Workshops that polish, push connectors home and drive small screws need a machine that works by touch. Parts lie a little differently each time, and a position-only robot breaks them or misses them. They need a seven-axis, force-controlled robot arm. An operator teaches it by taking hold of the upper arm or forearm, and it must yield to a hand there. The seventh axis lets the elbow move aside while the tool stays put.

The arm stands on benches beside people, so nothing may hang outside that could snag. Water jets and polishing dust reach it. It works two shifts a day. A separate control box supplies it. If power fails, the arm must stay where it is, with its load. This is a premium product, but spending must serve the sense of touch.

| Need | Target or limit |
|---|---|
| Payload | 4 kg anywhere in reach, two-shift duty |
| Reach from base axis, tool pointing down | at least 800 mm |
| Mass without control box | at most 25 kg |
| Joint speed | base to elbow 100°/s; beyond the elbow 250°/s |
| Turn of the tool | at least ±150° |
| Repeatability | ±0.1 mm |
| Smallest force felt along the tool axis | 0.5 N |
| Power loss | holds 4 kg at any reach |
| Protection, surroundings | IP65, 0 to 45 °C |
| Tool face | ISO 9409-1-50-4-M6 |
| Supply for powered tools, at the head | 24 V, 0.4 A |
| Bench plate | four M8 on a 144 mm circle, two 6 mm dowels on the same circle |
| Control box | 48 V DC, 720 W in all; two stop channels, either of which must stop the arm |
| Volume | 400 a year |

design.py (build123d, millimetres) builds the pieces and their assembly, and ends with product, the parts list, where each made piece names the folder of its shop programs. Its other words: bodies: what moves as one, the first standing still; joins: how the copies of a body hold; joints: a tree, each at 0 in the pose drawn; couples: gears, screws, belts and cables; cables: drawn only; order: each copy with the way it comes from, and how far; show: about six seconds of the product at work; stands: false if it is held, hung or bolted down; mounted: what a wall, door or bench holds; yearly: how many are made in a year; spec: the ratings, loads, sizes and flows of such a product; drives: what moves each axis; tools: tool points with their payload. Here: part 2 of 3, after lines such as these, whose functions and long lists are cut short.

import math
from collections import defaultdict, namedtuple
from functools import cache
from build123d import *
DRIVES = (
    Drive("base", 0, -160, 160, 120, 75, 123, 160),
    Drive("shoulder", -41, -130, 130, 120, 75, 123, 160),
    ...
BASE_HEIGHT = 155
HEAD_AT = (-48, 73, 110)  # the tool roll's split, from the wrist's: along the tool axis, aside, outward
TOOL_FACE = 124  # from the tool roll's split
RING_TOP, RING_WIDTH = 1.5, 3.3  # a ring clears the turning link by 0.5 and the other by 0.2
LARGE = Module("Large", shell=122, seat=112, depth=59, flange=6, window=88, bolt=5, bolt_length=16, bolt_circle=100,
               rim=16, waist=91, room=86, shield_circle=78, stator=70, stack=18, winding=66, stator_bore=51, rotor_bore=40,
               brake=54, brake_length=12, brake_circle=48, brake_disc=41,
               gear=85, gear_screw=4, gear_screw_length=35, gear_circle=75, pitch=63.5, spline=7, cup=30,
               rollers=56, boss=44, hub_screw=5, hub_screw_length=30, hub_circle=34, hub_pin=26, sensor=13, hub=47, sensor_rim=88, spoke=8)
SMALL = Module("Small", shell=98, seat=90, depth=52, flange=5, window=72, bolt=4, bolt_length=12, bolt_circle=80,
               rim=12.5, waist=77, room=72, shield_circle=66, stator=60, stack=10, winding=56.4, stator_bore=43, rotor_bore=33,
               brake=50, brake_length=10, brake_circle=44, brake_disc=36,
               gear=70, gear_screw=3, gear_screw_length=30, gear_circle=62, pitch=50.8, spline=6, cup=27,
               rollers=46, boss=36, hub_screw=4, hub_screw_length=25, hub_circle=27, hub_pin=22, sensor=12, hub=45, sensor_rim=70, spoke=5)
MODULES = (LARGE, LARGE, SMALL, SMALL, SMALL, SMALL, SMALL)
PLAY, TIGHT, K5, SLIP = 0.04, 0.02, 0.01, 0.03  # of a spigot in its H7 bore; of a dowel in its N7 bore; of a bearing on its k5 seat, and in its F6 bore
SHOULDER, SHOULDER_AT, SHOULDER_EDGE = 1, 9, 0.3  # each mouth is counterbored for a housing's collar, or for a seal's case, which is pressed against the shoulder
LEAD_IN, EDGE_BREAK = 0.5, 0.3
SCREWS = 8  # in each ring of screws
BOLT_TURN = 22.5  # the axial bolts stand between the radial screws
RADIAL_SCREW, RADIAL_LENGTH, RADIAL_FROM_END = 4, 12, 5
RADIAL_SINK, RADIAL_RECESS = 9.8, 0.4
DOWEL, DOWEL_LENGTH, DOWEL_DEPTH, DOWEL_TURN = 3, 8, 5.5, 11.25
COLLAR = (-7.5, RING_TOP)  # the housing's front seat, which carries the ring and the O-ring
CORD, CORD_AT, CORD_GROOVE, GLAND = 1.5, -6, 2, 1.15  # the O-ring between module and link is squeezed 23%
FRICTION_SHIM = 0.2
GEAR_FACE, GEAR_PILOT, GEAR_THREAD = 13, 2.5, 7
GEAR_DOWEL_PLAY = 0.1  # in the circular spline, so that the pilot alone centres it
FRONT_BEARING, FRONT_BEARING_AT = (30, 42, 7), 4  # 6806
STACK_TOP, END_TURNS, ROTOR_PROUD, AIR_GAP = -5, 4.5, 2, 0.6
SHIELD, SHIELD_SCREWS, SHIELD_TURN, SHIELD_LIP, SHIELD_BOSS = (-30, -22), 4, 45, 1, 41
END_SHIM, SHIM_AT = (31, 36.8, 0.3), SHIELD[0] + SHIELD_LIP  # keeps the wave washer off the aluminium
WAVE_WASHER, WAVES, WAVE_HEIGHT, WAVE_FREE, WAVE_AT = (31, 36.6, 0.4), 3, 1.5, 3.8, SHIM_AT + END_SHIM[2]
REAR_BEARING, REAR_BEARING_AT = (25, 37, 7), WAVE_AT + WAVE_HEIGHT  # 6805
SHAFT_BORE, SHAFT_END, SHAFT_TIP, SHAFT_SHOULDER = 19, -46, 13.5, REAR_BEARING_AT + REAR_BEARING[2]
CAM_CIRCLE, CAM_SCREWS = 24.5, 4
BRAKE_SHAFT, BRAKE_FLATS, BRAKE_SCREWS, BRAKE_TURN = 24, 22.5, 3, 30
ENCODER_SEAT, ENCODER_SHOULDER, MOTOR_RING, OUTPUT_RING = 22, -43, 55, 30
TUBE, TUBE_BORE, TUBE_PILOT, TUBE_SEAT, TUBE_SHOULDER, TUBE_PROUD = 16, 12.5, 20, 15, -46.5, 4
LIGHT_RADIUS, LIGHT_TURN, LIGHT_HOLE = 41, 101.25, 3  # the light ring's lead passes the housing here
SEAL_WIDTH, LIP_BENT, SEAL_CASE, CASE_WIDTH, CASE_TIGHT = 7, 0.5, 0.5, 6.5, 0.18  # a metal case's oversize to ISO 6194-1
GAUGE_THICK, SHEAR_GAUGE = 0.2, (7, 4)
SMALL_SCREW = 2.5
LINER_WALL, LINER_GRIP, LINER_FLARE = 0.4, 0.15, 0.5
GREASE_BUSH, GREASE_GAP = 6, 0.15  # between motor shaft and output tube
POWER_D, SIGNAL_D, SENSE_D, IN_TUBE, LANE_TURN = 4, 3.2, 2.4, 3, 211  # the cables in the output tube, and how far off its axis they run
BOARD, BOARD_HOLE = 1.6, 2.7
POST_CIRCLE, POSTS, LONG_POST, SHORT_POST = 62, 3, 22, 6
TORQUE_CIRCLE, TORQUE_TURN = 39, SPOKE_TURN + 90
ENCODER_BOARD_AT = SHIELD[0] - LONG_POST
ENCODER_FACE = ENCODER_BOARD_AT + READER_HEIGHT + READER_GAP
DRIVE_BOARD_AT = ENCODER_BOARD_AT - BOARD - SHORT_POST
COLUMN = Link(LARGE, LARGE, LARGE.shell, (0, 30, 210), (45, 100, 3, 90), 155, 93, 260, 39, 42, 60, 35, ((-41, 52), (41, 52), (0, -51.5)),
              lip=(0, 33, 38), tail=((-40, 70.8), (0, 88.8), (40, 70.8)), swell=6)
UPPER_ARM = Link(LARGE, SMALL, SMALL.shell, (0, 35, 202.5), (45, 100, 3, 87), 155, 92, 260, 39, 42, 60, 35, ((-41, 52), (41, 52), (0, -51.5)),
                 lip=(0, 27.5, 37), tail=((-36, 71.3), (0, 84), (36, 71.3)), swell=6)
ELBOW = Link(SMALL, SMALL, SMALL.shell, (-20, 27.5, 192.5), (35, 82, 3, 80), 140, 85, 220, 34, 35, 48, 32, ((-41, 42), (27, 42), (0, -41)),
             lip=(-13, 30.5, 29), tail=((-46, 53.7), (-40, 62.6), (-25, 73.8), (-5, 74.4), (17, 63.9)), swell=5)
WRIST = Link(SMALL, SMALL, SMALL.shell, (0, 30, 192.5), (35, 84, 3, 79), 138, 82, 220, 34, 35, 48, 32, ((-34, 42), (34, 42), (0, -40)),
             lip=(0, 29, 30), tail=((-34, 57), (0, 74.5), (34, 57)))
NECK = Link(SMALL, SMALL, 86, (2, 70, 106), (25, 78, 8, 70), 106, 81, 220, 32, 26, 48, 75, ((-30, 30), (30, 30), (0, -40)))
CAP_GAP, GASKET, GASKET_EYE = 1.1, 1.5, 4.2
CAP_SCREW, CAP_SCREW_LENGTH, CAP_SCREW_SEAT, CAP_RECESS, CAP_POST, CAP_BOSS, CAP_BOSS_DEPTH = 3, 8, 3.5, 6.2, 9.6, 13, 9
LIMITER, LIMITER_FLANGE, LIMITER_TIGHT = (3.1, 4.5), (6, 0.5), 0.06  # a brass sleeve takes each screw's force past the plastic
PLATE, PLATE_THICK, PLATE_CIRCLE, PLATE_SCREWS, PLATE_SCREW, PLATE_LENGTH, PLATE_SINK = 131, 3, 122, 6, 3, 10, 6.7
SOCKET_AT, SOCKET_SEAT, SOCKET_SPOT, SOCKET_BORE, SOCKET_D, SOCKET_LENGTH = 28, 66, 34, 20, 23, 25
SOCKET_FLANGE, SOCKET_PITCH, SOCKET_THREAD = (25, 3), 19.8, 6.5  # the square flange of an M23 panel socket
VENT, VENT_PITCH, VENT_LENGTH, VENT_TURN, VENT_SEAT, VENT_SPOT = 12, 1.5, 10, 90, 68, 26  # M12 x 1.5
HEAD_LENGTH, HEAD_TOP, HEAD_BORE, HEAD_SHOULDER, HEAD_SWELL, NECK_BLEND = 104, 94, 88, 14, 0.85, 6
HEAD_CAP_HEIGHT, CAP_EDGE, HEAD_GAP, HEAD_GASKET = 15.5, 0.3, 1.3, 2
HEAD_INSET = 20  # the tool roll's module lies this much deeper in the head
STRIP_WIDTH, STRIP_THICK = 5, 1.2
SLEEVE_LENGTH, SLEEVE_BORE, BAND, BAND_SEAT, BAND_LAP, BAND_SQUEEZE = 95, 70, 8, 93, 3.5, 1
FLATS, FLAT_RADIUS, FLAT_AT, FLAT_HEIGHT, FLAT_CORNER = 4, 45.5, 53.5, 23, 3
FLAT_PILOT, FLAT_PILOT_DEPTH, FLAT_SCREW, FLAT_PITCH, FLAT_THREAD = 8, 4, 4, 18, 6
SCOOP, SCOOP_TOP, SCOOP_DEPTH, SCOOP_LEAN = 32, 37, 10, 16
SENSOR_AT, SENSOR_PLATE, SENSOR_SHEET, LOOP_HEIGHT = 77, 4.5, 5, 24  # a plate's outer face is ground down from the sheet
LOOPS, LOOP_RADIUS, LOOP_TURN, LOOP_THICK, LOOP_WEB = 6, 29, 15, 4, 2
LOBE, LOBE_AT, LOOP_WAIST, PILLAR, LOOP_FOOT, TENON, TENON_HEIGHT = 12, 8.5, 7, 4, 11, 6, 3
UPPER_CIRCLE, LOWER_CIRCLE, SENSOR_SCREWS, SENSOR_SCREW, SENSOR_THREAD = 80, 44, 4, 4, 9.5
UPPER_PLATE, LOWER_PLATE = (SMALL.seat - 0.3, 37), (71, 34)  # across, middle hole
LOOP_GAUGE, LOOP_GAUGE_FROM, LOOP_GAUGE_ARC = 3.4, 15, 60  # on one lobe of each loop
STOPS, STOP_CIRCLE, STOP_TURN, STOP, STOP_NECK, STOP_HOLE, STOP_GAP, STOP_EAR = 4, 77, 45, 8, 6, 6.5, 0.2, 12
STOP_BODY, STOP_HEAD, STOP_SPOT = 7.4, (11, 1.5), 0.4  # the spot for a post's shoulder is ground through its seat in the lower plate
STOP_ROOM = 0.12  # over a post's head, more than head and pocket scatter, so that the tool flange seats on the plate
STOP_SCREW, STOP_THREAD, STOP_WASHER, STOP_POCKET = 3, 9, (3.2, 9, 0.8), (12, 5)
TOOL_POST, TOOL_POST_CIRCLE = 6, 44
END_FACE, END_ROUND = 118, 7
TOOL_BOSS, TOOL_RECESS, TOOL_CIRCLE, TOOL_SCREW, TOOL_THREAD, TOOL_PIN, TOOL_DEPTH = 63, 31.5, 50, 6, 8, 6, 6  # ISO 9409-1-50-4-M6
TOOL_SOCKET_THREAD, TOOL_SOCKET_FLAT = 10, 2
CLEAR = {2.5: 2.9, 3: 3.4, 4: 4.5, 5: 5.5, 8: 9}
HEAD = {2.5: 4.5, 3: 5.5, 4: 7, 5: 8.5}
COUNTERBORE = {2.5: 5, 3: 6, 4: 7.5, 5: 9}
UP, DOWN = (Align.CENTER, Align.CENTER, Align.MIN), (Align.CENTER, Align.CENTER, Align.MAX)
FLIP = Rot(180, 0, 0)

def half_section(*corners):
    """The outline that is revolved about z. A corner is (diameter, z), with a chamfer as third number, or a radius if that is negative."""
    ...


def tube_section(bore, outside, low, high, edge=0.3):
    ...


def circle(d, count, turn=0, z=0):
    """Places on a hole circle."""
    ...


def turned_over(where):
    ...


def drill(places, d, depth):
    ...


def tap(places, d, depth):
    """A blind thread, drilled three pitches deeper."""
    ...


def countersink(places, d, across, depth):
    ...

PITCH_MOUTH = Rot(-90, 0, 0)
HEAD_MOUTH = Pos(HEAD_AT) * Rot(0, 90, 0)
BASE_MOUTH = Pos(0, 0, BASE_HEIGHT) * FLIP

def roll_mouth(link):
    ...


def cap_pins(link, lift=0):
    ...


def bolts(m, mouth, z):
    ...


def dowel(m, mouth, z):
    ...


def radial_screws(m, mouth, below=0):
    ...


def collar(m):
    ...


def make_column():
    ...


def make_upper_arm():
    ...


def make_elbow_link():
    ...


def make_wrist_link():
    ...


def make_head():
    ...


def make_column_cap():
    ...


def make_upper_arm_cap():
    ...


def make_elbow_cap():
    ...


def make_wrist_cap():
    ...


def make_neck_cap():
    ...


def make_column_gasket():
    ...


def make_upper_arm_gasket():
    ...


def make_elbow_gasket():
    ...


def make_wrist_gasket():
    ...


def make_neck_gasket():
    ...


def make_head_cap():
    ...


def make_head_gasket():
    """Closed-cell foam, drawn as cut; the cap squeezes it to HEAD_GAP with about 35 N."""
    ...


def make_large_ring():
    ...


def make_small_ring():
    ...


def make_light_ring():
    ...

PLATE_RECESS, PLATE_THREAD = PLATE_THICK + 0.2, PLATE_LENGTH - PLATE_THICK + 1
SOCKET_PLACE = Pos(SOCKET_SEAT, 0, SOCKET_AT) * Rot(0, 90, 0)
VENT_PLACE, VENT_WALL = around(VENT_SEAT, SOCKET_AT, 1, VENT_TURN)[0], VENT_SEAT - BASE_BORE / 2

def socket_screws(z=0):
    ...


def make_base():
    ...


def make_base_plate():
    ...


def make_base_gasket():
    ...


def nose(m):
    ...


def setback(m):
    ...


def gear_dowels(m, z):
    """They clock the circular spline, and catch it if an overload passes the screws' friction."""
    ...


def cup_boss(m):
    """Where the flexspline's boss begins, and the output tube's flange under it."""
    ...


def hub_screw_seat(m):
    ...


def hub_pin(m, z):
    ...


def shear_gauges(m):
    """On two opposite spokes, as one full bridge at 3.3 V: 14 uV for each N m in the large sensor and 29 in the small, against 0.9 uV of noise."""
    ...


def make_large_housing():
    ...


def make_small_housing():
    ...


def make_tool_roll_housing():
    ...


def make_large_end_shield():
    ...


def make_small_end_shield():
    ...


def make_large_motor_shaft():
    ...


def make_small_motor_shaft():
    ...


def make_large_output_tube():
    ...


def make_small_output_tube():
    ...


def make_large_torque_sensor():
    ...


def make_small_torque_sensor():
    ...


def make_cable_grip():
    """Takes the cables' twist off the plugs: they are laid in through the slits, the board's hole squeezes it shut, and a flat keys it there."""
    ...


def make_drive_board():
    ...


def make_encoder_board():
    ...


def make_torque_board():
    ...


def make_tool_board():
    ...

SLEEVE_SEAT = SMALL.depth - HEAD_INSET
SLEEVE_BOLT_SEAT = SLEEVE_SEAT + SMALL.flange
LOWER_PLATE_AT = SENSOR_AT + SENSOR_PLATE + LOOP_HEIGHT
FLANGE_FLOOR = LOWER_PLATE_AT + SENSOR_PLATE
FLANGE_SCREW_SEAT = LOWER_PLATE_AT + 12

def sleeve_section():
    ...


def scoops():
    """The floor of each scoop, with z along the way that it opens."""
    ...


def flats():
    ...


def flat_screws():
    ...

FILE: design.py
def upper_dowels(z):
    return circle(UPPER_CIRCLE, 2, DOWEL_TURN, z)


def lower_dowels(z):
    return circle(LOWER_CIRCLE, 2, BOLT_TURN + 45, z)


def stops(z=0):
    return circle(STOP_CIRCLE, STOPS, STOP_TURN, z)


def make_head_sleeve():
    m = SMALL
    with BuildPart() as body:
        revolve(sleeve_section(), Axis.Z)
        for flat in flats():
            with BuildSketch(Plane(flat * Rot(90, 0, 0))):
                with Locations((0, 5)):
                    RectangleRounded(FLAT_HEIGHT, 10, FLAT_CORNER)
            extrude(amount=25, both=True, mode=Mode.SUBTRACT)
        with Locations(*scoops()):
            Cylinder(SCOOP / 2, 45, align=UP, mode=Mode.SUBTRACT)
        tap(flat_screws(), FLAT_SCREW, FLAT_THREAD)
        drill([flat for k, flat in enumerate(flats()) if k != TOOL_SOCKET_FLAT], FLAT_PILOT, FLAT_PILOT_DEPTH)
        drill([flats()[TOOL_SOCKET_FLAT]], TOOL_SOCKET_THREAD, 14)  # for the tool's socket
        drill(bolts(m, Pos(), SENSOR_AT), CLEAR[m.bolt], SENSOR_AT - SLEEVE_SEAT)
        drill(bolts(m, Pos(), SENSOR_AT), COUNTERBORE[m.bolt], SENSOR_AT - SLEEVE_BOLT_SEAT)
        drill([place * FLIP for place in dowel(m, Pos(), SLEEVE_SEAT)], DOWEL + 0.05, m.flange)
        tap(circle(UPPER_CIRCLE, SENSOR_SCREWS, 0, SENSOR_AT), SENSOR_SCREW, SENSOR_THREAD)
        drill(upper_dowels(SENSOR_AT), DOWEL - TIGHT, DOWEL_DEPTH)
        with BuildSketch(Plane.XY.offset(SENSOR_AT)):  # room for the stops' screws
            with Locations(*(place * Pos(-STOP_POCKET[0] / 2, 0) for place in stops())):
                SlotCenterToCenter(STOP_POCKET[0], STOP_POCKET[0])
        extrude(amount=-STOP_POCKET[1], mode=Mode.SUBTRACT)
    return body.part


def make_sensor_band():
    """Silicone of 20 Shore A, drawn as moulded; sleeve and tool flange squeeze it to BAND."""
    with BuildPart() as band:
        revolve(tube_section(BAND_SEAT, SMALL.shell, 0, BAND + BAND_SQUEEZE), Axis.Z)
    return band.part


def loop_places(z=0):
    return circle(2 * LOOP_RADIUS, LOOPS, LOOP_TURN, z)


def sensor_plate_outline(d, bore):
    with BuildSketch() as outline:
        Circle(d / 2)
        if d < STOP_CIRCLE:
            with Locations(*(place * Pos(-STOP_EAR / 2, 0) for place in stops())):
                SlotCenterToCenter(STOP_EAR, STOP_EAR)
        Circle(bore / 2, mode=Mode.SUBTRACT)
        with Locations(*loop_places()):
            Rectangle(LOOP_THICK + 0.2, TENON + 0.2, mode=Mode.SUBTRACT)
    return outline.sketch


def make_upper_sensor_plate():
    with BuildPart() as plate:
        extrude(sensor_plate_outline(*UPPER_PLATE), SENSOR_PLATE)
        drill(circle(UPPER_CIRCLE, SENSOR_SCREWS, 0, SENSOR_PLATE), CLEAR[SENSOR_SCREW], SENSOR_PLATE)
        drill(circle(TOOL_POST_CIRCLE, POSTS, 0, SENSOR_PLATE), SMALL_SCREW, SENSOR_PLATE)
        drill(upper_dowels(SENSOR_PLATE), DOWEL + 0.05, SENSOR_PLATE)
        drill(stops(SENSOR_PLATE), STOP_HOLE, SENSOR_PLATE)
        drill(stops(SENSOR_PLATE), STOP, STOP_SPOT)
    return plate.part


def make_lower_sensor_plate():
    with BuildPart() as plate:
        extrude(sensor_plate_outline(*LOWER_PLATE), SENSOR_PLATE)
        drill(circle(LOWER_CIRCLE, SENSOR_SCREWS, BOLT_TURN, SENSOR_PLATE), SENSOR_SCREW, SENSOR_PLATE)
        drill(lower_dowels(SENSOR_PLATE), DOWEL + 0.05, SENSOR_PLATE)
        drill(stops(SENSOR_PLATE), STOP, SENSOR_PLATE)
    return plate.part


STOP_AT = SENSOR_AT - STOP_GAP


def stop_section():
    """Its head seats on the lower plate's ground face; tip, shoulder and the face under the head, which set the gaps, are turned in one chucking."""
    neck, seat, under, (head, high) = SENSOR_PLATE - STOP_SPOT + 2 * STOP_GAP, LOWER_PLATE_AT - STOP_AT, FLANGE_FLOOR - STOP_AT, STOP_HEAD
    return half_section((0, 0), (STOP_NECK, 0, 0.2), (STOP_NECK, neck), (STOP_BODY, neck), (STOP_BODY, seat - 1), (STOP + TIGHT, seat), (STOP + TIGHT, under),
                        (head, under), (head, under + high), (0, under + high))


def make_stop_post():
    with BuildPart() as post:
        revolve(stop_section(), Axis.Z)
        tap([FLIP], STOP_SCREW, STOP_THREAD)
    return post.part


def loop_outline():
    """Two pillars and a flattened loop between them; a tenon at each end goes into a plate, and ends short so that its weld lies under the face."""
    def bow(lobe, waist, radius):
        with BuildSketch() as shape:
            with GridLocations(2 * LOBE_AT, 0, 2, 1):
                Circle(lobe / 2)
            Rectangle(2 * LOBE_AT, waist)
            fillet([v for v in shape.vertices() if abs(abs(v.Y) - waist / 2) < 0.01], radius)
        return shape.sketch

    with BuildSketch() as outline:
        add(bow(LOBE, LOOP_WAIST, 1))
        Rectangle(PILLAR, LOOP_HEIGHT)
        with GridLocations(0, LOOP_HEIGHT - 2.5, 1, 2):
            Rectangle(LOOP_FOOT, 2.5)
        with GridLocations(0, LOOP_HEIGHT + TENON_HEIGHT, 1, 2):
            Rectangle(TENON, TENON_HEIGHT)
        fillet([v for v in outline.vertices() if abs(abs(v.X) - PILLAR / 2) < 0.01], 1)
        add(bow(LOBE - 2 * LOOP_WEB, LOOP_WAIST - 2 * LOOP_WEB, 1 + LOOP_WEB), mode=Mode.SUBTRACT)
    return outline.sketch


def make_sensor_loop():
    with BuildPart() as loop:
        extrude(loop_outline(), LOOP_THICK)
    return loop.part


def tool_flange_section():
    top, shell, seat = SLEEVE_LENGTH + BAND, SMALL.shell, SMALL.seat
    return half_section((0, FLANGE_FLOOR), (seat, FLANGE_FLOOR), (seat, top - BAND_LAP), (BAND_SEAT, top - BAND_LAP, 0.3), (BAND_SEAT, top),
                        (shell, top, EDGE_BREAK), (shell, END_FACE, -END_ROUND), (TOOL_BOSS, END_FACE), (TOOL_BOSS, TOOL_FACE, LEAD_IN), (TOOL_RECESS, TOOL_FACE, LEAD_IN),
                        (TOOL_RECESS, TOOL_FACE - TOOL_DEPTH), (0, TOOL_FACE - TOOL_DEPTH))


def stop_pockets():
    """Room for the posts' heads: the places, the diameter and the depth. A post's fit holds about 2 kN; beyond that the floor catches it."""
    return turned_over(stops(FLANGE_FLOOR)), STOP_HEAD[0] + 0.5, STOP_HEAD[1] + STOP_ROOM


def tool_face_holes():
    """The tool's threads, its pin and the heads of the sensor's screws, each as (places, diameter)."""
    return ((circle(TOOL_CIRCLE, 4, 45, TOOL_FACE), TOOL_SCREW), (circle(TOOL_CIRCLE, 1, 0, TOOL_FACE), TOOL_PIN),
            (circle(LOWER_CIRCLE, SENSOR_SCREWS, BOLT_TURN, TOOL_FACE), COUNTERBORE[SENSOR_SCREW]))


def make_tool_flange():
    threads, pin_hole, heads = tool_face_holes()
    with BuildPart() as flange:
        revolve(tool_flange_section(), Axis.Z)
        tap(*threads, TOOL_THREAD)
        drill(*pin_hole, TOOL_DEPTH + 1)
        drill(heads[0], CLEAR[SENSOR_SCREW], TOOL_FACE - FLANGE_FLOOR)
        drill(*heads, TOOL_FACE - FLANGE_SCREW_SEAT)
        for holes, d in (threads, pin_hole, heads):
            countersink(holes, d, d + 2 * EDGE_BREAK, EDGE_BREAK)
        drill([place * FLIP for place in lower_dowels(FLANGE_FLOOR)], DOWEL - TIGHT, DOWEL_DEPTH)
        drill(*stop_pockets())
    return flange.part


# ================================================================ bought parts
def spline_pilot(m):
    return m.gear_circle - 8


def circular_spline(m):
    top, bore = GEAR_FACE + m.spline, m.pitch + 0.7
    with BuildPart() as spline:
        revolve(half_section((bore, GEAR_FACE), (m.gear, GEAR_FACE, 0.3), (m.gear, top), (spline_pilot(m), top), (spline_pilot(m), top + 2, 0.3), (bore, top + 2)), Axis.Z)
        drill(circle(m.gear_circle, SCREWS, 0, top), CLEAR[m.gear_screw], m.spline)
        drill(gear_dowels(m, top), DOWEL + GEAR_DOWEL_PLAY, m.spline)
    return spline.part


def flexspline(m):
    teeth, boss, inside = GEAR_FACE + m.spline, cup_boss(m)[0], m.pitch - 1.2
    with BuildPart() as cup:
        revolve(half_section((inside, SHAFT_TIP), (m.pitch + 0.5, SHAFT_TIP), (m.pitch + 0.5, teeth), (m.pitch - 0.2, teeth), (m.pitch - 0.2, m.cup - 0.5, -1.5), (m.boss, m.cup - 0.5),
                             (m.boss, m.cup), (TUBE_PILOT, m.cup), (TUBE_PILOT, boss), (m.boss, boss), (m.boss, m.cup - 1), (inside, m.cup - 1, -1)), Axis.Z)
        drill(circle(m.hub_circle, SCREWS, 0, m.cup), CLEAR[m.hub_screw], m.cup - boss)
        drill(hub_pin(m, m.cup), DOWEL + 0.1, m.cup - boss)
    return cup.part


CAM_SCREW_SEAT = SHAFT_TIP + 3.5


def wave_generator(m):
    top, race, shaft, hub = SHAFT_TIP + m.spline, m.pitch - 1.3, FRONT_BEARING[0] + PLAY, FRONT_BEARING_AT + FRONT_BEARING[2]
    with BuildPart() as cam:
        revolve(half_section((shaft, hub), (shaft + 2.5, hub), (shaft + 2.5, SHAFT_TIP), (race, SHAFT_TIP), (race, top), (race - 2.5, top), (race - 2.5, top - 1.5), (race - 9, top - 1.5),
                             (race - 9, top), (SHAFT_BORE - 1, top), (SHAFT_BORE - 1, SHAFT_TIP), (shaft, SHAFT_TIP)), Axis.Z)
        drill(circle(CAM_CIRCLE, CAM_SCREWS, 45, top), CLEAR[SMALL_SCREW], m.spline)
        drill(circle(CAM_CIRCLE, CAM_SCREWS, 45, top), COUNTERBORE[SMALL_SCREW], top - CAM_SCREW_SEAT)
    return cam.part


def bearing_top(m):
    return GEAR_FACE - GEAR_THREAD + m.gear_screw_length


def roller_track(m, d):
    """The V in which the crossed rollers run; their row is drawn as a ridge on the inner ring."""
    middle = (m.cup + 0.5 + bearing_top(m)) / 2
    return (d, middle - 3), (d + 6, middle), (d, middle + 3)


def output_bearing_outer(m):
    low, top, bore = GEAR_FACE + m.spline, bearing_top(m), m.rollers + 0.1
    with BuildPart() as ring:
        revolve(half_section((m.gear, top, LEAD_IN), (m.gear, low), (spline_pilot(m) + PLAY, low, 0.3), (spline_pilot(m) + PLAY, m.cup + 0.5), (bore, m.cup + 0.5), *roller_track(m, bore), (bore, top)), Axis.Z)
        drill(circle(m.gear_circle, SCREWS, 0, top), CLEAR[m.gear_screw], top - low)
    return ring.part


def output_bearing_inner(m):
    low, top = m.cup + FRICTION_SHIM, m.depth - m.sensor - FRICTION_SHIM
    with BuildPart() as ring:
        revolve(half_section((TUBE_PILOT, top), (TUBE_PILOT, low, 0.3), (m.rollers, low), *roller_track(m, m.rollers), (m.rollers, bearing_top(m)), (m.boss, bearing_top(m)), (m.boss, top)), Axis.Z)
        drill(circle(m.hub_circle, SCREWS, 0, top), CLEAR[m.hub_screw], top - low)
        drill(hub_pin(m, top), DOWEL + 0.1, top - low)
    return ring.part


def friction_shim(m):
    """With it the hub's screws hold five times the peak torque."""
    with BuildPart() as shim:
        Cylinder(m.boss / 2, FRICTION_SHIM, align=UP)
        drill([Pos(0, 0, FRICTION_SHIM)], TUBE_PILOT + 0.2, FRICTION_SHIM)
        drill(circle(m.hub_circle, SCREWS, 0, FRICTION_SHIM), CLEAR[m.hub_screw], FRICTION_SHIM)
        drill(hub_pin(m, FRICTION_SHIM), DOWEL + 0.1, FRICTION_SHIM)
    return shim.part


def make_wave_washer():
    """Drawn at its working height; 0.3 more or less changes its push by an eighth."""
    bore, outside, thick = WAVE_WASHER
    wave, turns = (WAVE_HEIGHT - thick) / 2, [math.radians(angle) for angle in range(0, 360, 10)]
    rims = [Edge.make_spline([(d / 2 * math.cos(a), d / 2 * math.sin(a), wave + wave * math.cos(WAVES * a)) for a in turns], periodic=True) for d in (bore, outside)]
    with BuildPart() as spring:
        extrude(Face.make_surface_from_curves(*rims), thick, dir=(0, 0, 1))
    return spring.part


def stator(m):
    low = STACK_TOP - m.stack
    with BuildPart() as stack:
        revolve(half_section((m.stator_bore, low), (m.stator, low), (m.stator, STACK_TOP), (m.stator_bore, STACK_TOP)), Axis.Z)
        for z in (low - END_TURNS, STACK_TOP):
            with BuildSketch(Plane.XY.offset(z)):  # the coils' end turns
                with PolarLocations((m.winding + m.stator_bore) / 4 + 0.3, 18):
                    Rectangle((m.winding - m.stator_bore) / 2 - 1.4, m.stator_bore * 0.155)
            extrude(amount=END_TURNS)
    return stack.part


def rotor(m):
    outside, low, high = m.stator_bore - 2 * AIR_GAP, STACK_TOP - m.stack - ROTOR_PROUD, STACK_TOP + ROTOR_PROUD
    with BuildPart() as ring:
        revolve(half_section((m.rotor_bore, low), (outside, low), (outside, high), (m.rotor_bore, high)), Axis.Z)
        with Locations(*circle(outside, 20, 0, high)):
            Box(4, 0.5, high - low, align=DOWN, mode=Mode.SUBTRACT)  # between the magnets
    return ring.part


def ball_bearing(size, outer):
    """The row of balls is drawn as a ridge on the inner ring; it runs in the outer ring's groove, and keeps the rings together."""
    bore, outside, width = size
    race, ball = bore + 0.32 * (outside - bore), 3.2
    with BuildPart() as ring:
        if outer:
            revolve(half_section((race + 0.1, 0.3), (outside - 3.6, 0.3), (outside - 3.6, 0), (outside, 0, 0.3), (outside, width, 0.3), (outside - 3.6, width),
                                 (outside - 3.6, width - 0.3), (race + 0.1, width - 0.3)), Axis.Z)
        else:
            revolve(half_section((bore, 0, 0.3), (race, 0), (race, width), (bore, width, 0.3)), Axis.Z)
        with Locations((0, 0, width / 2)):
            Torus((bore + outside) / 4, (ball + 0.1 * outer) / 2, mode=Mode.SUBTRACT if outer else Mode.ADD)
    return ring.part


BRAKE_DISC_AT, BRAKE_HUB, BRAKE_SUNK = -34, 27.5, 2.7


def brake_back(m):
    return SHIELD[0] - m.brake_length


def brake(m):
    back = brake_back(m)
    with BuildPart() as body:
        revolve(half_section((BRAKE_HUB + 1, back), (m.brake, back, LEAD_IN), (m.brake, SHIELD[0]), (BRAKE_HUB + 3, SHIELD[0]), (BRAKE_HUB + 3, BRAKE_DISC_AT + 2.1),
                             (m.brake_disc + 1, BRAKE_DISC_AT + 2.1), (m.brake_disc + 1, BRAKE_DISC_AT - 0.1), (BRAKE_HUB + 1, BRAKE_DISC_AT - 0.1)), Axis.Z)
        screws = [place * FLIP for place in circle(m.brake_circle, BRAKE_SCREWS, BRAKE_TURN, back)]
        drill(screws, CLEAR[SMALL_SCREW], m.brake_length)
        drill(screws, COUNTERBORE[SMALL_SCREW], BRAKE_SUNK)
    return body.part


def brake_disc(m):
    end = brake_back(m) + 2
    with BuildPart() as disc:
        revolve(half_section((0, end), (BRAKE_HUB, end), (BRAKE_HUB, BRAKE_DISC_AT), (m.brake_disc, BRAKE_DISC_AT), (m.brake_disc, BRAKE_DISC_AT + 2),
                             (BRAKE_HUB, BRAKE_DISC_AT + 2), (BRAKE_HUB, SHIELD[0]), (0, SHIELD[0])), Axis.Z)
        with BuildSketch(Plane.XY.offset(SHIELD[0])):
            Circle((BRAKE_SHAFT + PLAY) / 2)
            Rectangle(BRAKE_FLATS + PLAY, BRAKE_HUB, mode=Mode.INTERSECT)
        extrude(amount=-m.brake_length, mode=Mode.SUBTRACT)
    return disc.part


def make_motor_encoder_ring():
    """Dished, so that its tracks lie in one plane with the output ring's."""
    hub, rim, top = OUTPUT_RING + 2, MOTOR_RING - 14, ENCODER_FACE + 3
    with BuildPart() as ring:
        revolve(half_section((ENCODER_SEAT, ENCODER_SHOULDER), (hub + 2, ENCODER_SHOULDER), (rim + 2, top), (MOTOR_RING, top), (MOTOR_RING, ENCODER_FACE), (rim, ENCODER_FACE),
                             (hub, SHAFT_END), (ENCODER_SEAT, SHAFT_END)), Axis.Z)
    return ring.part


def make_output_encoder_ring():
    with BuildPart() as ring:
        revolve(tube_section(TUBE_SEAT, OUTPUT_RING, ENCODER_FACE, TUBE_SHOULDER, 0.2), Axis.Z)
    return ring.part


def seal_track(m):
    return collar(m) - 2 * SEAL_CASE


def lip_seal(m, on):
    """Drawn as moulded: it is stretched onto a diameter, and its lip trails, so that the case bends it inward as the link goes on."""
    bore, web, track = round(0.975 * on, 1), SEAL_WIDTH - 1.5, seal_track(m)
    with BuildPart() as seal:
        revolve(half_section((bore, 0), (on + 5, 0), (on + 5, web), (track - 5, web), (track - 1.2, 2), (track + 2 * LIP_BENT, 2.8), (track - 4, SEAL_WIDTH), (bore, SEAL_WIDTH)), Axis.Z)
    return seal.part


def seal_case(m):
    """The lip's hard, polished track. It is pressed against the shoulder of the bare link, where it clears the collar by 1, and then passes over the torque sensor."""
    track, outside = seal_track(m), collar(m) + CASE_TIGHT
    with BuildPart() as case:
        revolve(half_section((track, -CASE_WIDTH, 0.3), (outside, -CASE_WIDTH), (outside, 0, 0.2), (track, 0)), Axis.Z)
    return case.part


def make_shear_gauge():
    with BuildPart() as gauge:
        Box(*SHEAR_GAUGE, GAUGE_THICK, align=UP)
    return gauge.part


def make_loop_gauge():
    """Drawn as bonded round a lobe."""
    with BuildPart() as gauge:
        with BuildSketch(Plane.XZ):
            with Locations((LOBE / 2, 0)):
                Rectangle(GAUGE_THICK, LOOP_GAUGE, align=(Align.MIN, Align.CENTER))
        revolve(axis=Axis.Z, revolution_arc=LOOP_GAUGE_ARC)
    return gauge.part


def make_limiter():
    (bore, outside), (flange, thick) = LIMITER, LIMITER_FLANGE
    with BuildPart() as limiter:
        revolve(half_section((bore, 0), (outside, 0, 0.1), (outside, CAP_SCREW_SEAT - thick), (flange, CAP_SCREW_SEAT - thick), (flange, CAP_SCREW_SEAT), (bore, CAP_SCREW_SEAT)), Axis.Z)
    return limiter.part


def washer(bore, outside, thick):
    with BuildPart() as ring:
        Cylinder(outside / 2, thick, align=UP)
        Cylinder(bore / 2, thick, align=UP, mode=Mode.SUBTRACT)
    return ring.part


def o_ring(m):
    """Drawn as stretched into its groove."""
    with BuildPart() as ring:
        Torus(collar(m) / 2 - GLAND + CORD / 2, CORD / 2)
    return ring.part


def liner(outside, length, flare=0, wall=LINER_WALL):
    """A length of PTFE tube that is pressed into a bore; a flared end keeps it from creeping through."""
    with BuildPart() as tube:
        Cylinder((outside + LINER_GRIP) / 2, length, align=UP)
        if flare:
            with Locations((0, 0, length)):
                Cylinder(outside / 2 + flare, flare, align=UP)
        Cylinder(outside / 2 - wall, length + flare, align=UP, mode=Mode.SUBTRACT)
    return tube.part


def tube_length(m):
    """The liner reaches from the cable grip out through the torque board."""
    return m.depth + BOARD + setback(m) - ENCODER_FACE


LIGHT_SLEEVE = SMALL.flange + SMALL.depth + COLLAR[1]


def make_light_strip():
    with BuildPart() as strip:
        revolve(tube_section(SMALL.gear + 0.05, SMALL.gear + 2 * STRIP_THICK, 0, STRIP_WIDTH, 0.1), Axis.Z)
    return strip.part


def make_base_socket():
    """M23 hybrid panel socket."""
    (flange, thick), spigot = SOCKET_FLANGE, SOCKET_BORE - 0.2
    with BuildPart() as socket:
        revolve(half_section((0, -10), (spigot, -10, 0.8), (spigot, 0), (SOCKET_D - 2, 0), (SOCKET_D - 2, 13), (SOCKET_D, 13, LEAD_IN), (SOCKET_D, SOCKET_LENGTH, 0.8),
                             (SOCKET_D - 4, SOCKET_LENGTH), (SOCKET_D - 4, 14), (0, 14)), Axis.Z)
        with BuildSketch():
            RectangleRounded(flange, flange, 3)
        extrude(amount=thick)
        drill(socket_screws(thick), BOARD_HOLE, thick)
        with Locations(*circle(13, 4, 45, 14)):
            Cylinder(1, 8, align=UP)
        with Locations(*circle(6, 6, 0, 14)):
            Cylinder(0.5, 7, align=UP)
    return socket.part


def make_vent():
    """The membrane lies under its hood, and the air passes through the slots."""
    flats, hexagon, hood, membrane, passage = 17, 4, 9, 5, 8
    with BuildPart() as vent:
        revolve(half_section((passage, -VENT_LENGTH), (VENT, -VENT_LENGTH, 0.8), (VENT, 0), (flats - 1, 0), (flats - 1, hood, -1.5), (0, hood), (0, membrane), (passage, membrane)), Axis.Z)
        with BuildSketch():
            RegularPolygon(flats / 2, 6, major_radius=False)
            Circle(passage / 2, mode=Mode.SUBTRACT)
        extrude(amount=hexagon)
        with Locations(*circle(flats - 3, 6, 0, membrane + 0.5)):
            Box(4, 4, 1.5, align=UP, mode=Mode.SUBTRACT)
    return vent.part


def make_tool_socket():
    """M8 panel socket."""
    with BuildPart() as socket:
        revolve(half_section((0, -11), (TOOL_SOCKET_THREAD, -11, LEAD_IN), (TOOL_SOCKET_THREAD, 0), (13, 0), (13, 3, LEAD_IN), (8, 3), (8, -4), (5.4, -4), (5.4, 2), (0, 2)), Axis.Z)
    return socket.part


def key_socket(top, d, depth):
    with BuildSketch(Plane.XY.offset(top)) as hexagon:
        RegularPolygon({2.5: 2, 3: 2.5, 4: 3, 5: 4}[d] / 2, 6, major_radius=False)
    return extrude(hexagon.sketch, -depth, mode=Mode.SUBTRACT)


def cap_screw(d, length, head=1):
    """ISO 4762, or DIN 7984 with a head of 0.7 d."""
    with BuildPart() as screw:
        revolve(half_section((0, -length), (d, -length, 0.12 * d), (d, 0), (HEAD[d], 0), (HEAD[d], head * d, 0.1 * d), (0, head * d)), Axis.Z)
        key_socket(head * d, d, 0.55 * head * d)
    return screw.part


def sunk_screw(d, length):
    """ISO 10642."""
    with BuildPart() as screw:
        revolve(half_section((0, -length), (d, -length, 0.1 * d), (d, -0.62 * d), (2.24 * d, 0), (0, 0)), Axis.Z)
        key_socket(0, {3: 2.5, 4: 3}[d], 0.44 * d)
    return screw.part


def standoff(length):
    with BuildPart() as post:
        with BuildSketch():
            RegularPolygon(2.5, 6, major_radius=False, rotation=30)
        extrude(amount=length)
        Cylinder(SMALL_SCREW / 2, 6, align=DOWN)
        drill([Pos(0, 0, length)], SMALL_SCREW, min(length - 1.5, 5))
    return post.part


def pin(d, length):
    with BuildPart() as rod:
        revolve(half_section((0, 0), (d, 0, 0.1 * length if length < d else 0.3), (d, length, 0.1 * length if length < d else 0.3), (0, length)), Axis.Z)
    return rod.part


# ================================================================ where the links stand
ANGLE = [drive.stands for drive in DRIVES]
FRONT = Rot(0, 0, -90)
COLUMN_AT = FRONT * Pos(0, 0, BASE_HEIGHT) * Rot(0, 0, 180 + ANGLE[0]) * FLIP * Pos(COLUMN.end).inverse()
UPPER_ARM_AT = COLUMN_AT * FLIP * Rot(0, ANGLE[1], 0)
UPPER_ELBOW_AT = UPPER_ARM_AT * Pos(UPPER_ARM.end) * Rot(0, 0, 180 + ANGLE[2]) * FLIP * Pos(ELBOW.end).inverse()
LOWER_ELBOW_AT = UPPER_ELBOW_AT * FLIP * Rot(0, ANGLE[3], 0)
WRIST_AT = LOWER_ELBOW_AT * Pos(ELBOW.end) * Rot(0, 0, 180 + ANGLE[4]) * FLIP * Pos(WRIST.end).inverse()
HEAD_PLACE = WRIST_AT * FLIP * Rot(0, ANGLE[5], 0)
TOOL_AT = HEAD_PLACE * Pos(HEAD_AT) * Rot(0, -90, 0) * Rot(0, 0, ANGLE[6])

LINKS = ("base", "column", "upper arm", "upper elbow", "lower elbow", "wrist", "head", "tool")

# Each module's place: its housing in the link before it, its output in the link after it.
HOUSING_AT = (BASE_MOUTH * FLIP, COLUMN_AT * PITCH_MOUTH * FLIP, UPPER_ARM_AT * roll_mouth(UPPER_ARM) * FLIP, UPPER_ELBOW_AT * PITCH_MOUTH * FLIP,
              LOWER_ELBOW_AT * roll_mouth(ELBOW) * FLIP, WRIST_AT * PITCH_MOUTH * FLIP, HEAD_PLACE * HEAD_MOUTH * FLIP * Pos(0, 0, -HEAD_INSET))
OUTPUT_AT = (COLUMN_AT * roll_mouth(COLUMN), UPPER_ARM_AT * PITCH_MOUTH, UPPER_ELBOW_AT * roll_mouth(ELBOW), LOWER_ELBOW_AT * PITCH_MOUTH,
             WRIST_AT * roll_mouth(WRIST), HEAD_PLACE * PITCH_MOUTH, TOOL_AT * Pos(0, 0, -HEAD_INSET))
SHELLS = (("Column", COLUMN, COLUMN_AT, "Column"), ("Upper arm", UPPER_ARM, UPPER_ARM_AT, "Upper arm"), ("Elbow link", ELBOW, UPPER_ELBOW_AT, "Elbow"),
          ("Elbow link", ELBOW, LOWER_ELBOW_AT, "Elbow"), ("Wrist link", WRIST, WRIST_AT, "Wrist"), ("Head", NECK, HEAD_PLACE, "Neck"))

places, bodies, joins, joints, couples, drives, order = defaultdict(list), defaultdict(list, base=[]), [], [], [], [], []


def spot(place, *point):
    return [round(v, 4) for v in (place * Pos(*point)).position] if point else spot(place, 0, 0, 0)


def way(place, *direction):
    return [round(v, 6) for v in ((place * Pos(*direction)).position - place.position).normalized()]


def fit(piece, body, frame, where=(Pos(),)):
    """Places copies of a piece on a body, and gives their names."""
    first = len(places[piece]) + 1
    places[piece] += [frame * place for place in where]
    names = [f"{piece}-{k}" for k in range(first, len(places[piece]) + 1)]
    bodies[body] += names
    return names


def put(names, frame, travel):
    """A step of the order: the copies come along the frame's z, from +z if travel is positive."""
    return {"put": names, "from": way(frame, 0, 0, travel), "travel": abs(travel)}


def screw_in(d, length, body, frame, where, kind="Screw"):
    """Screws are set with medium-strength thread locker; those through the caps, which it would crack, carry a nylon patch and go in dry."""
    return put(fit(f"{kind} M{d}x{length}", body, frame, where), frame * where[0], length + 2)


def rear_of(k):
    """The frame of all that lies behind the motor."""
    return HOUSING_AT[k] * Pos(0, 0, -setback(MODULES[k]))


def drive_board(k):
    return rear_of(k) * Pos(0, 0, DRIVE_BOARD_AT) * FLIP


def cable_grip(k):
    return drive_board(k) * Pos(0, 0, -SHORT_POST) * Rot(0, 0, LANE_TURN)


def joint_module(k):
    """Places the pieces of one joint module, and gives its two ends and the steps that build it."""
    m, drive, fixed, back, out, on, moves = MODULES[k], DRIVES[k], HOUSING_AT[k], rear_of(k), OUTPUT_AT[k], LINKS[k], LINKS[k + 1]
    spins, size, gear, lit = f"{drive.name} rotor", m.name, f"{m.name} {drive.ratio}", moves == "tool"
    kind, seal_at = "Tool roll" if lit else size, Pos(0, 0, RING_TOP + HEAD_INSET * lit)
    case, coils, shield = fit(f"{kind} housing", on, fixed), fit(f"{size} stator", on, fixed), fit(f"{size} end shield", on, back)
    shaft, magnets = (fit(f"{size} {piece}", spins, fixed) for piece in ("motor shaft", "rotor"))
    front, rear = (fit(f"{name} bearing outer ring", on, place) + fit(f"{name} bearing inner ring", spins, place)
                   for name, place in (("Front", fixed * Pos(0, 0, FRONT_BEARING_AT)), ("Rear", back * Pos(0, 0, REAR_BEARING_AT))))
    end_shim, wave_washer = fit("End shim", on, back * Pos(0, 0, SHIM_AT)), fit("Wave washer", on, back * Pos(0, 0, WAVE_AT))
    grease_bush = fit("Grease bush", spins, fixed * Pos(0, 0, SHAFT_TIP - GREASE_BUSH))
    spline, cam, cup = fit(f"{gear} circular spline", on, fixed), fit(f"{gear} wave generator", spins, fixed), fit(f"{gear} flexspline", moves, out)
    rollers = fit(f"{size} output bearing outer ring", on, fixed) + fit(f"{size} output bearing inner ring", moves, out)
    shims = fit(f"{size} friction shim", moves, out, [Pos(0, 0, z) for z in (m.cup, m.depth - m.sensor - FRICTION_SHIM)])
    tube, sensor = fit(f"{size} output tube", moves, out), fit(f"{size} torque sensor", moves, out)
    seal = fit(f"{kind} seal", on, fixed * seal_at)
    cord = fit(f"{size} O-ring", on, fixed * Pos(0, 0, CORD_AT + CORD_GROOVE / 2))
    holder = fit(f"{size} brake", on, back) + fit(f"{size} brake disc", spins, back)
    motor_ring, output_ring = fit("Motor encoder ring", spins, back), fit("Output encoder ring", moves, out * Pos(0, 0, -setback(m)))
    gauges = fit("Torque gauge", moves, out, shear_gauges(m))
    tube_liner = fit(f"{size} tube liner", moves, out * Pos(0, 0, ENCODER_FACE - setback(m)))
    dowels = (fit("Dowel", on, fixed, dowel(m, FLIP, m.depth - DOWEL_LENGTH / 2)), fit("Dowel", moves, out, dowel(m, Pos(), m.depth - DOWEL_LENGTH / 2)),
              fit("Dowel", on, fixed, gear_dowels(m, GEAR_FACE - DOWEL_LENGTH / 2)), fit(f"{size} hub dowel", moves, out, hub_pin(m, cup_boss(m)[1])))
    encoder_board, torque_board = fit("Encoder board", on, back * Pos(0, 0, ENCODER_BOARD_AT - BOARD)), fit("Torque board", moves, out * Pos(0, 0, m.depth))
    grip = fit("Cable grip", on, cable_grip(k))
    if lit:
        strip, ring = fit("Light strip", on, fixed * seal_at * Pos(0, 0, -STRIP_WIDTH)), fit("Light ring", on, fixed * seal_at * Pos(0, 0, -RING_WIDTH))
        sleeving = fit("Light lead sleeve", on, fixed, circle(2 * LIGHT_RADIUS, 1, LIGHT_TURN, COLLAR[1] - LIGHT_SLEEVE))
        joins.extend([[*strip, rollers[0], "glue"], [*strip, *spline, "glue"], [*ring, *strip, "glue"], [*sleeving, *case, "press"]])  # the strip is potted in clear resin
        cover = [put(sleeving, fixed, 65), put(strip, fixed, 30), put(ring, fixed, 45)]
    else:
        ring = fit(f"{size} ring", on, fixed * seal_at * Pos(0, 0, -RING_WIDTH))
        cover = [put(ring, fixed, 50), put(seal, fixed, 50)]
    joins.extend([[*coils, *case, "glue"], [*magnets, *shaft, "glue"], [*motor_ring, *shaft, "glue"], [*output_ring, *tube, "glue"], [*ring, *case, "glue"],
                  [holder[1], *shaft, "glue"],  # only the hub, on its two flats; the disc slides on the hub, and is drawn in one with it
                  [front[0], *case, "glue"], [front[1], *shaft, "press"], [rear[1], *shaft, "press"],  # the front bearing locates the shaft
                  [*seal, rollers[0] if lit else case[0], "press"], [*tube_liner, *tube, "press"], [*grease_bush, *shaft, "press"],
                  [*grip, *encoder_board, "press"], [*dowels[1], *sensor, "press"], [*dowels[3], *tube, "press"],
                  *([pin, *case, "press"] for pin in dowels[0] + dowels[2]), *([gauge, *sensor, "glue"] for gauge in gauges)])

    axis = way(fixed, 0, 0, 1) if k % 2 == 0 else way(SHELLS[k][2], 0, 1, 0)
    joints.append({"name": drive.name, "type": "hinge", "on": on, "moves": moves, "at": spot(fixed), "axis": axis, "range": [drive.low - drive.stands, drive.high - drive.stands]})
    joints.append({"name": spins, "type": "hinge", "on": on, "moves": spins, "at": spot(fixed), "axis": axis})
    couples.append({"follows": spins, "drive": drive.name, "ratio": -drive.ratio, "between": cam + cup, "unit": True})
    drives.append({"joint": drive.name, "by": coils + magnets, "rated": drive.rated, "peak": drive.peak, "speed": drive.speed, "brake": True})

    posts = lambda z: turned_over(circle(POST_CIRCLE, POSTS, 0, z))
    output = [{"put": tube}, put(dowels[3], fixed, 30), put(cup, fixed, 45), put(shims[:1], fixed, 30), put(rollers, fixed, 40), *[put(seal, fixed, 50)] * lit,
              put(shims[1:], fixed, 10), put(sensor, fixed, 12),
              screw_in(m.hub_screw, m.hub_screw_length, moves, out, circle(m.hub_circle, SCREWS, 0, hub_screw_seat(m))),
              put(gauges, fixed, 6), put(dowels[1], fixed, 8)]
    spindle = [{"put": shaft}, put(grease_bush, fixed, 8), put(magnets, fixed, -60), put(front, fixed, 12), put(rear, fixed, -30)]
    return case, sensor, [
        {"put": case}, put(dowels[2], fixed, 8), put(coils, fixed, -65), {"group": f"{spins} shaft", "steps": spindle}, put([f"@{spins} shaft"], fixed, -80),
        {"group": f"{drive.name} shield", "steps": [{"put": shield}, put(end_shim, fixed, 12), put(wave_washer, fixed, 12)]}, put([f"@{drive.name} shield"], fixed, -45),
        screw_in(SMALL_SCREW, 14, on, back, turned_over(circle(m.shield_circle, SHIELD_SCREWS, SHIELD_TURN, SHIELD[0]))),
        put(cam, fixed, 12), screw_in(SMALL_SCREW, 8, spins, fixed, circle(CAM_CIRCLE, CAM_SCREWS, 45, CAM_SCREW_SEAT)),
        put(spline, fixed, 12), put(cord, fixed, 55), *cover, {"group": f"{drive.name} output", "steps": output}, put([f"@{drive.name} output"], fixed, 95),
        screw_in(m.gear_screw, m.gear_screw_length, on, fixed, circle(m.gear_circle, SCREWS, 0, bearing_top(m))),
        put(torque_board, fixed, 10), screw_in(SMALL_SCREW, 6, moves, out, circle(TORQUE_CIRCLE, 2, TORQUE_TURN, m.depth + BOARD)), put(tube_liner, fixed, 125),
        put(fit("Long standoff", on, back, posts(SHIELD[0])), fixed, -35),
        put(holder, fixed, -35), screw_in(SMALL_SCREW, m.brake_length + 4, on, back, turned_over(circle(m.brake_circle, BRAKE_SCREWS, BRAKE_TURN, brake_back(m) + BRAKE_SUNK))),
        put(motor_ring, fixed, -20), put(output_ring, fixed, -20), put(dowels[0], fixed, -8), put(encoder_board, fixed, -15), put(grip, fixed, -12),
        put(fit("Short standoff", on, back, posts(ENCODER_BOARD_AT - BOARD)), fixed, -15), put(fit("Drive board", on, drive_board(k)), fixed, -10),
        screw_in(SMALL_SCREW, 5, on, back, posts(DRIVE_BOARD_AT - BOARD)),
    ]


def fasten(m, end, link, body, mouth, axial):
    """One end of a module in a link: bolted to its flange, or shrunk into its land and screwed through its wall."""
    if axial:
        return [screw_in(m.bolt, m.bolt_length, body, mouth, bolts(m, Pos(), m.depth + m.flange), "Low screw")]
    joins.append([*end, *link, "press"])
    return [screw_in(RADIAL_SCREW, RADIAL_LENGTH, body, mouth, [place], "Sealing sunk screw") for place in radial_screws(m, Pos(), RADIAL_RECESS)]


link = fit("Base", "base", Pos())
order += [{"put": link}, put(fit("Base socket", "base", SOCKET_PLACE), SOCKET_PLACE, 30),
          screw_in(SMALL_SCREW, 8, "base", SOCKET_PLACE, socket_screws(SOCKET_FLANGE[1]), "Sealing screw"), put(fit("Vent", "base", VENT_PLACE), VENT_PLACE, 25)]
for k, (m, drive) in enumerate(zip(MODULES, DRIVES)):
    pitch, last = k % 2 == 1, k == len(DRIVES) - 1
    fixed_end, output_end, steps = joint_module(k)
    order += [{"group": f"{drive.name} module", "steps": steps}, put([f"@{drive.name} module"], HOUSING_AT[k], 95)]
    order += fasten(m, fixed_end, link, LINKS[k], HOUSING_AT[k] * FLIP, axial=pitch or k == 0 or last)
    link = fit("Head sleeve", "tool", TOOL_AT) if last else fit(SHELLS[k][0], LINKS[k + 1], SHELLS[k][2])
    track = fit(f"{m.name} seal case", LINKS[k + 1], (TOOL_AT if last else OUTPUT_AT[k]) * Pos(0, 0, SHOULDER_AT))
    joins.append([*track, *link, "press"])
    order += [{"group": f"{LINKS[k + 1]} shell", "steps": [{"put": link}, put(track, OUTPUT_AT[k], -10)]}, put([f"@{LINKS[k + 1]} shell"], OUTPUT_AT[k], 70)]
    order += fasten(m, output_end, link, LINKS[k + 1], OUTPUT_AT[k], axial=pitch or last)

lower_plate, upper_plate = fit("Lower sensor plate", "tool", TOOL_AT * Pos(0, 0, LOWER_PLATE_AT)), fit("Upper sensor plate", "tool", TOOL_AT * Pos(0, 0, SENSOR_AT))
LOOP_FRAMES = [place * Plane.YZ.location for place in loop_places(LOWER_PLATE_AT - LOOP_HEIGHT / 2)]
# The gauges lie on the left and the right lobe in turn, so that the six bridges give all six loads: 1.5 uV each for 1 N along the axis, against 0.8 uV of noise.
GAUGE_FRAMES = [frame * Rot(0, 180 * (k % 2), 0) * Pos(LOBE_AT, 0) * Rot(0, 0, LOOP_GAUGE_FROM) for k, frame in enumerate(LOOP_FRAMES)]
loops, loop_gauges = fit("Sensor loop", "tool", TOOL_AT, [frame * Pos(0, 0, -LOOP_THICK / 2) for frame in LOOP_FRAMES]), fit("Force gauge", "tool", TOOL_AT, GAUGE_FRAMES)
stop_posts, stop_washers = fit("Stop post", "tool", TOOL_AT, stops(STOP_AT)), fit("Stop washer", "tool", TOOL_AT, stops(STOP_AT - STOP_WASHER[2]))
tool_flange, band = fit("Tool flange", "tool", TOOL_AT), fit("Sensor band", "tool", TOOL_AT * Pos(0, 0, SLEEVE_LENGTH - BAND_SQUEEZE / 2))
sleeve_pins, flange_pins = (fit("Dowel", "tool", TOOL_AT, holes(z - DOWEL_LENGTH / 2)) for holes, z in ((upper_dowels, SENSOR_AT), (lower_dowels, FLANGE_FLOOR)))
joins += [[loop, plate, "weld"] for loop in loops for plate in lower_plate + upper_plate]  # TIG, at the ends of the tenons
joins += [[post, *lower_plate, "press"] for post in stop_posts]
joins += [[gauge, loop, "glue"] for gauge, loop in zip(loop_gauges, loops)]
joins += [[pin, "Head sleeve-1", "press"] for pin in sleeve_pins] + [[pin, *tool_flange, "press"] for pin in flange_pins]
TOOL_BOARD_AT = SENSOR_AT - TOOL_POST
TOOL_BOARD_FRAME = TOOL_AT * Pos(0, 0, TOOL_BOARD_AT) * FLIP
tool_posts = lambda z: turned_over(circle(TOOL_POST_CIRCLE, POSTS, 0, z))
order += [
    put(fit("Tool socket", "tool", TOOL_AT * flats()[TOOL_SOCKET_FLAT]), TOOL_AT * flats()[TOOL_SOCKET_FLAT], 15), put(sleeve_pins, TOOL_AT, 30),
    {"group": "force sensor", "steps": [
        {"put": lower_plate}, put(loops, TOOL_AT, -10), put(upper_plate, TOOL_AT, -10), put(stop_posts, TOOL_AT, 40),
        *({"put": [gauge], "from": way(TOOL_AT * frame, 0, 0, (-1) ** k), "travel": 20} for k, (gauge, frame) in enumerate(zip(loop_gauges, GAUGE_FRAMES))),
        put(stop_washers, TOOL_AT, -5), screw_in(STOP_SCREW, 8, "tool", TOOL_AT, turned_over(stops(STOP_AT - STOP_WASHER[2]))),
        put(fit("Short standoff", "tool", TOOL_AT, tool_posts(SENSOR_AT)), TOOL_AT, -10),
        put(fit("Tool board", "tool", TOOL_BOARD_FRAME), TOOL_AT, -10), screw_in(SMALL_SCREW, 5, "tool", TOOL_AT, tool_posts(TOOL_BOARD_AT - BOARD))]},
    put(["@force sensor"], TOOL_AT, 40), screw_in(SENSOR_SCREW, 12, "tool", TOOL_AT, circle(UPPER_CIRCLE, SENSOR_SCREWS, 0, SENSOR_AT + SENSOR_PLATE)),
    put(band, TOOL_AT, 20), {"group": "tool side", "steps": [{"put": tool_flange}, put(flange_pins, TOOL_AT, -20)]}, put(["@tool side"], TOOL_AT, 40),
    screw_in(SENSOR_SCREW, 12, "tool", TOOL_AT, circle(LOWER_CIRCLE, SENSOR_SCREWS, BOLT_TURN, FLANGE_SCREW_SEAT), "Sealing screw"),
]
for body, (_, link, at, name) in zip(LINKS[1:], SHELLS):
    cap, gasket, limiters = fit(f"{name} cap", body, at), fit(f"{name} gasket", body, at), fit("Limiter", body, at, cap_pins(link))
    joins += [[limiter, piece, "press"] for limiter in limiters for piece in cap + gasket]
    order += [{"group": f"{body} cover", "steps": [{"put": cap}, put(limiters, at * PITCH_MOUTH, 30), put(gasket, at * PITCH_MOUTH, -40)]}, put([f"@{body} cover"], at * PITCH_MOUTH, 40),
              screw_in(CAP_SCREW, CAP_SCREW_LENGTH, body, at, cap_pins(link, CAP_SCREW_SEAT), "Sealing screw")]
HEAD_TOP_AT = HEAD_PLACE * HEAD_MOUTH * Pos(0, 0, HEAD_LENGTH)
UNDERSIDE = Pos(0, 0, PLATE_RECESS) * FLIP
order += [put(fit("Head gasket", "head", HEAD_TOP_AT), HEAD_TOP_AT, 10), put(fit("Head cap", "head", HEAD_TOP_AT * Pos(0, 0, HEAD_GAP)), HEAD_TOP_AT, 20),
          put(fit("Base gasket", "base", UNDERSIDE * Pos(0, 0, -CAP_GAP)), UNDERSIDE, 10), put(fit("Base plate", "base", UNDERSIDE), UNDERSIDE, 10),
          screw_in(PLATE_SCREW, PLATE_LENGTH, "base", UNDERSIDE, circle(PLATE_CIRCLE, PLATE_SCREWS, 30, PLATE_THICK), "Sunk screw")]
joins.append(["Head cap-1", "Head-1", "snap"])


def copies(piece, shape):
    return [shape.moved(place) for place in places[piece]]


if __name__ == "__main__":
    assembly = Compound(children=[
        *copies("Base", make_base()),  # Base
        *copies("Base plate", make_base_plate()),  # Base plate
        *copies("Base gasket", make_base_gasket()),  # Base gasket
        *copies("Column", make_column()),  # Column
        *copies("Upper arm", make_upper_arm()),  # Upper arm
        *copies("Elbow link", make_elbow_link()),  # Elbow link
        *copies("Wrist link", make_wrist_link()),  # Wrist link
        *copies("Head", make_head()),  # Head
        *copies("Head sleeve", make_head_sleeve()),  # Head sleeve
        *copies("Column cap", make_column_cap()),  # Column cap
        *copies("Upper arm cap", make_upper_arm_cap()),  # Upper arm cap
        *copies("Elbow cap", make_elbow_cap()),  # Elbow cap
        *copies("Wrist cap", make_wrist_cap()),  # Wrist cap
        *copies("Neck cap", make_neck_cap()),  # Neck cap
        *copies("Head cap", make_head_cap()),  # Head cap
        *copies("Column gasket", make_column_gasket()),  # Column gasket
        *copies("Upper arm gasket", make_upper_arm_gasket()),  # Upper arm gasket
        *copies("Elbow gasket", make_elbow_gasket()),  # Elbow gasket
        *copies("Wrist gasket", make_wrist_gasket()),  # Wrist gasket
        *copies("Neck gasket", make_neck_gasket()),  # Neck gasket
        *copies("Head gasket", make_head_gasket()),  # Head gasket
        *copies("Large ring", make_large_ring()),  # Large ring
        *copies("Small ring", make_small_ring()),  # Small ring
        *copies("Light ring", make_light_ring()),  # Light ring
        *copies("Large housing", make_large_housing()),  # Large housing
        *copies("Small housing", make_small_housing()),  # Small housing
        *copies("Tool roll housing", make_tool_roll_housing()),  # Tool roll housing
        *copies("Large end shield", make_large_end_shield()),  # Large end shield
        *copies("Small end shield", make_small_end_shield()),  # Small end shield
        *copies("Large motor shaft", make_large_motor_shaft()),  # Large motor shaft
        *copies("Small motor shaft", make_small_motor_shaft()),  # Small motor shaft
        *copies("Large output tube", make_large_output_tube()),  # Large output tube
        *copies("Small output tube", make_small_output_tube()),  # Small output tube
        *copies("Large torque sensor", make_large_torque_sensor()),  # Large torque sensor
        *copies("Small torque sensor", make_small_torque_sensor()),  # Small torque sensor
        *copies("Cable grip", make_cable_grip()),  # Cable grip
        *copies("Drive board", make_drive_board()),  # Drive board
        *copies("Encoder board", make_encoder_board()),  # Encoder board
        *copies("Torque board", make_torque_board()),  # Torque board
        *copies("Tool board", make_tool_board()),  # Tool board
        *copies("Upper sensor plate", make_upper_sensor_plate()),  # Upper sensor plate
        *copies("Lower sensor plate", make_lower_sensor_plate()),  # Lower sensor plate
        *copies("Sensor loop", make_sensor_loop()),  # Sensor loop
        *copies("Stop post", make_stop_post()),  # Stop post
        *copies("Sensor band", make_sensor_band()),  # Sensor band
        *copies("Tool flange", make_tool_flange()),  # Tool flange
        *copies("Large brake", brake(LARGE)),  # Large brake
        *copies("Large brake disc", brake_disc(LARGE)),  # Large brake disc
        *copies("Small brake", brake(SMALL)),  # Small brake
        *copies("Small brake disc", brake_disc(SMALL)),  # Small brake disc
        *copies("Motor encoder ring", make_motor_encoder_ring()),  # Motor encoder ring
        *copies("Output encoder ring", make_output_encoder_ring()),  # Output encoder ring
        *copies("Light strip", make_light_strip()),  # Light strip
        *copies("Base socket", make_base_socket()),  # Base socket
        *copies("Tool socket", make_tool_socket()),  # Tool socket
        *copies("Vent", make_vent()),  # Vent
        *copies("Large 160 circular spline", circular_spline(LARGE)),  # Large 160 circular spline
        *copies("Large 160 flexspline", flexspline(LARGE)),  # Large 160 flexspline
        *copies("Large 160 wave generator", wave_generator(LARGE)),  # Large 160 wave generator
        *copies("Small 160 circular spline", circular_spline(SMALL)),  # Small 160 circular spline
        *copies("Small 160 flexspline", flexspline(SMALL)),  # Small 160 flexspline
        *copies("Small 160 wave generator", wave_generator(SMALL)),  # Small 160 wave generator
        *copies("Small 100 circular spline", circular_spline(SMALL)),  # Small 100 circular spline
        *copies("Small 100 flexspline", flexspline(SMALL)),  # Small 100 flexspline
        *copies("Small 100 wave generator", wave_generator(SMALL)),  # Small 100 wave generator
        *copies("Large output bearing outer ring", output_bearing_outer(LARGE)),  # Large output bearing outer ring
        *copies("Large output bearing inner ring", output_bearing_inner(LARGE)),  # Large output bearing inner ring
        *copies("Large stator", stator(LARGE)),  # Large stator
        *copies("Large rotor", rotor(LARGE)),  # Large rotor
        *copies("Large seal", lip_seal(LARGE, nose(LARGE))),  # Large seal
        *copies("Large seal case", seal_case(LARGE)),  # Large seal case
        *copies("Large O-ring", o_ring(LARGE)),  # Large O-ring
        *copies("Large friction shim", friction_shim(LARGE)),  # Large friction shim
        *copies("Small output bearing outer ring", output_bearing_outer(SMALL)),  # Small output bearing outer ring
        *copies("Small output bearing inner ring", output_bearing_inner(SMALL)),  # Small output bearing inner ring
        *copies("Small stator", stator(SMALL)),  # Small stator
        *copies("Small rotor", rotor(SMALL)),  # Small rotor
        *copies("Small seal", lip_seal(SMALL, nose(SMALL))),  # Small seal
        *copies("Small seal case", seal_case(SMALL)),  # Small seal case
        *copies("Tool roll seal", lip_seal(SMALL, SMALL.gear)),  # Tool roll seal
        *copies("Small O-ring", o_ring(SMALL)),  # Small O-ring
        *copies("Small friction shim", friction_shim(SMALL)),  # Small friction shim
        *copies("End shim", washer(*END_SHIM)),  # End shim
        *copies("Wave washer", make_wave_washer()),  # Wave washer
        *copies("Front bearing outer ring", ball_bearing(FRONT_BEARING, outer=True)),  # Front bearing outer ring
        *copies("Front bearing inner ring", ball_bearing(FRONT_BEARING, outer=False)),  # Front bearing inner ring
        *copies("Rear bearing outer ring", ball_bearing(REAR_BEARING, outer=True)),  # Rear bearing outer ring
        *copies("Rear bearing inner ring", ball_bearing(REAR_BEARING, outer=False)),  # Rear bearing inner ring
        *copies("Large tube liner", liner(TUBE_BORE, tube_length(LARGE), LINER_FLARE)),  # Large tube liner
        *copies("Small tube liner", liner(TUBE_BORE, tube_length(SMALL), LINER_FLARE)),  # Small tube liner
        *copies("Grease bush", liner(SHAFT_BORE, GREASE_BUSH, wall=(SHAFT_BORE - TUBE) / 2 - GREASE_GAP)),  # Grease bush
        *copies("Light lead sleeve", liner(LIGHT_HOLE, LIGHT_SLEEVE, LINER_FLARE)),  # Light lead sleeve
        *copies("Long standoff", standoff(LONG_POST)),  # Long standoff
        *copies("Short standoff", standoff(SHORT_POST)),  # Short standoff
        *copies("Dowel", pin(DOWEL, DOWEL_LENGTH)),  # Dowel
        *copies("Large hub dowel", pin(DOWEL, LARGE.hub_pin)),  # Large hub dowel
        *copies("Small hub dowel", pin(DOWEL, SMALL.hub_pin)),  # Small hub dowel
        *copies("Torque gauge", make_shear_gauge()),  # Torque gauge
        *copies("Force gauge", make_loop_gauge()),  # Force gauge
        *copies("Limiter", make_limiter()),  # Limiter
        *copies("Stop washer", washer(*STOP_WASHER)),  # Stop washer
        *copies("Screw M2.5x5", cap_screw(2.5, 5)),  # Screw M2.5x5
        *copies("Screw M2.5x6", cap_screw(2.5, 6)),  # Screw M2.5x6
        *copies("Screw M2.5x8", cap_screw(2.5, 8)),  # Screw M2.5x8
        *copies("Screw M2.5x14", cap_screw(2.5, 14)),  # Screw M2.5x14
        *copies("Screw M2.5x16", cap_screw(2.5, 16)),  # Screw M2.5x16
        *copies("Screw M3x8", cap_screw(3, 8)),  # Screw M3x8
        *copies("Screw M3x30", cap_screw(3, 30)),  # Screw M3x30
        *copies("Screw M4x12", cap_screw(4, 12)),  # Screw M4x12
        *copies("Screw M4x25", cap_screw(4, 25)),  # Screw M4x25
        *copies("Screw M4x35", cap_screw(4, 35)),  # Screw M4x35
        *copies("Screw M5x30", cap_screw(5, 30)),  # Screw M5x30
        *copies("Low screw M4x12", cap_screw(4, 12, head=0.7)),  # Low screw M4x12
        *copies("Low screw M5x16", cap_screw(5, 16, head=0.7)),  # Low screw M5x16
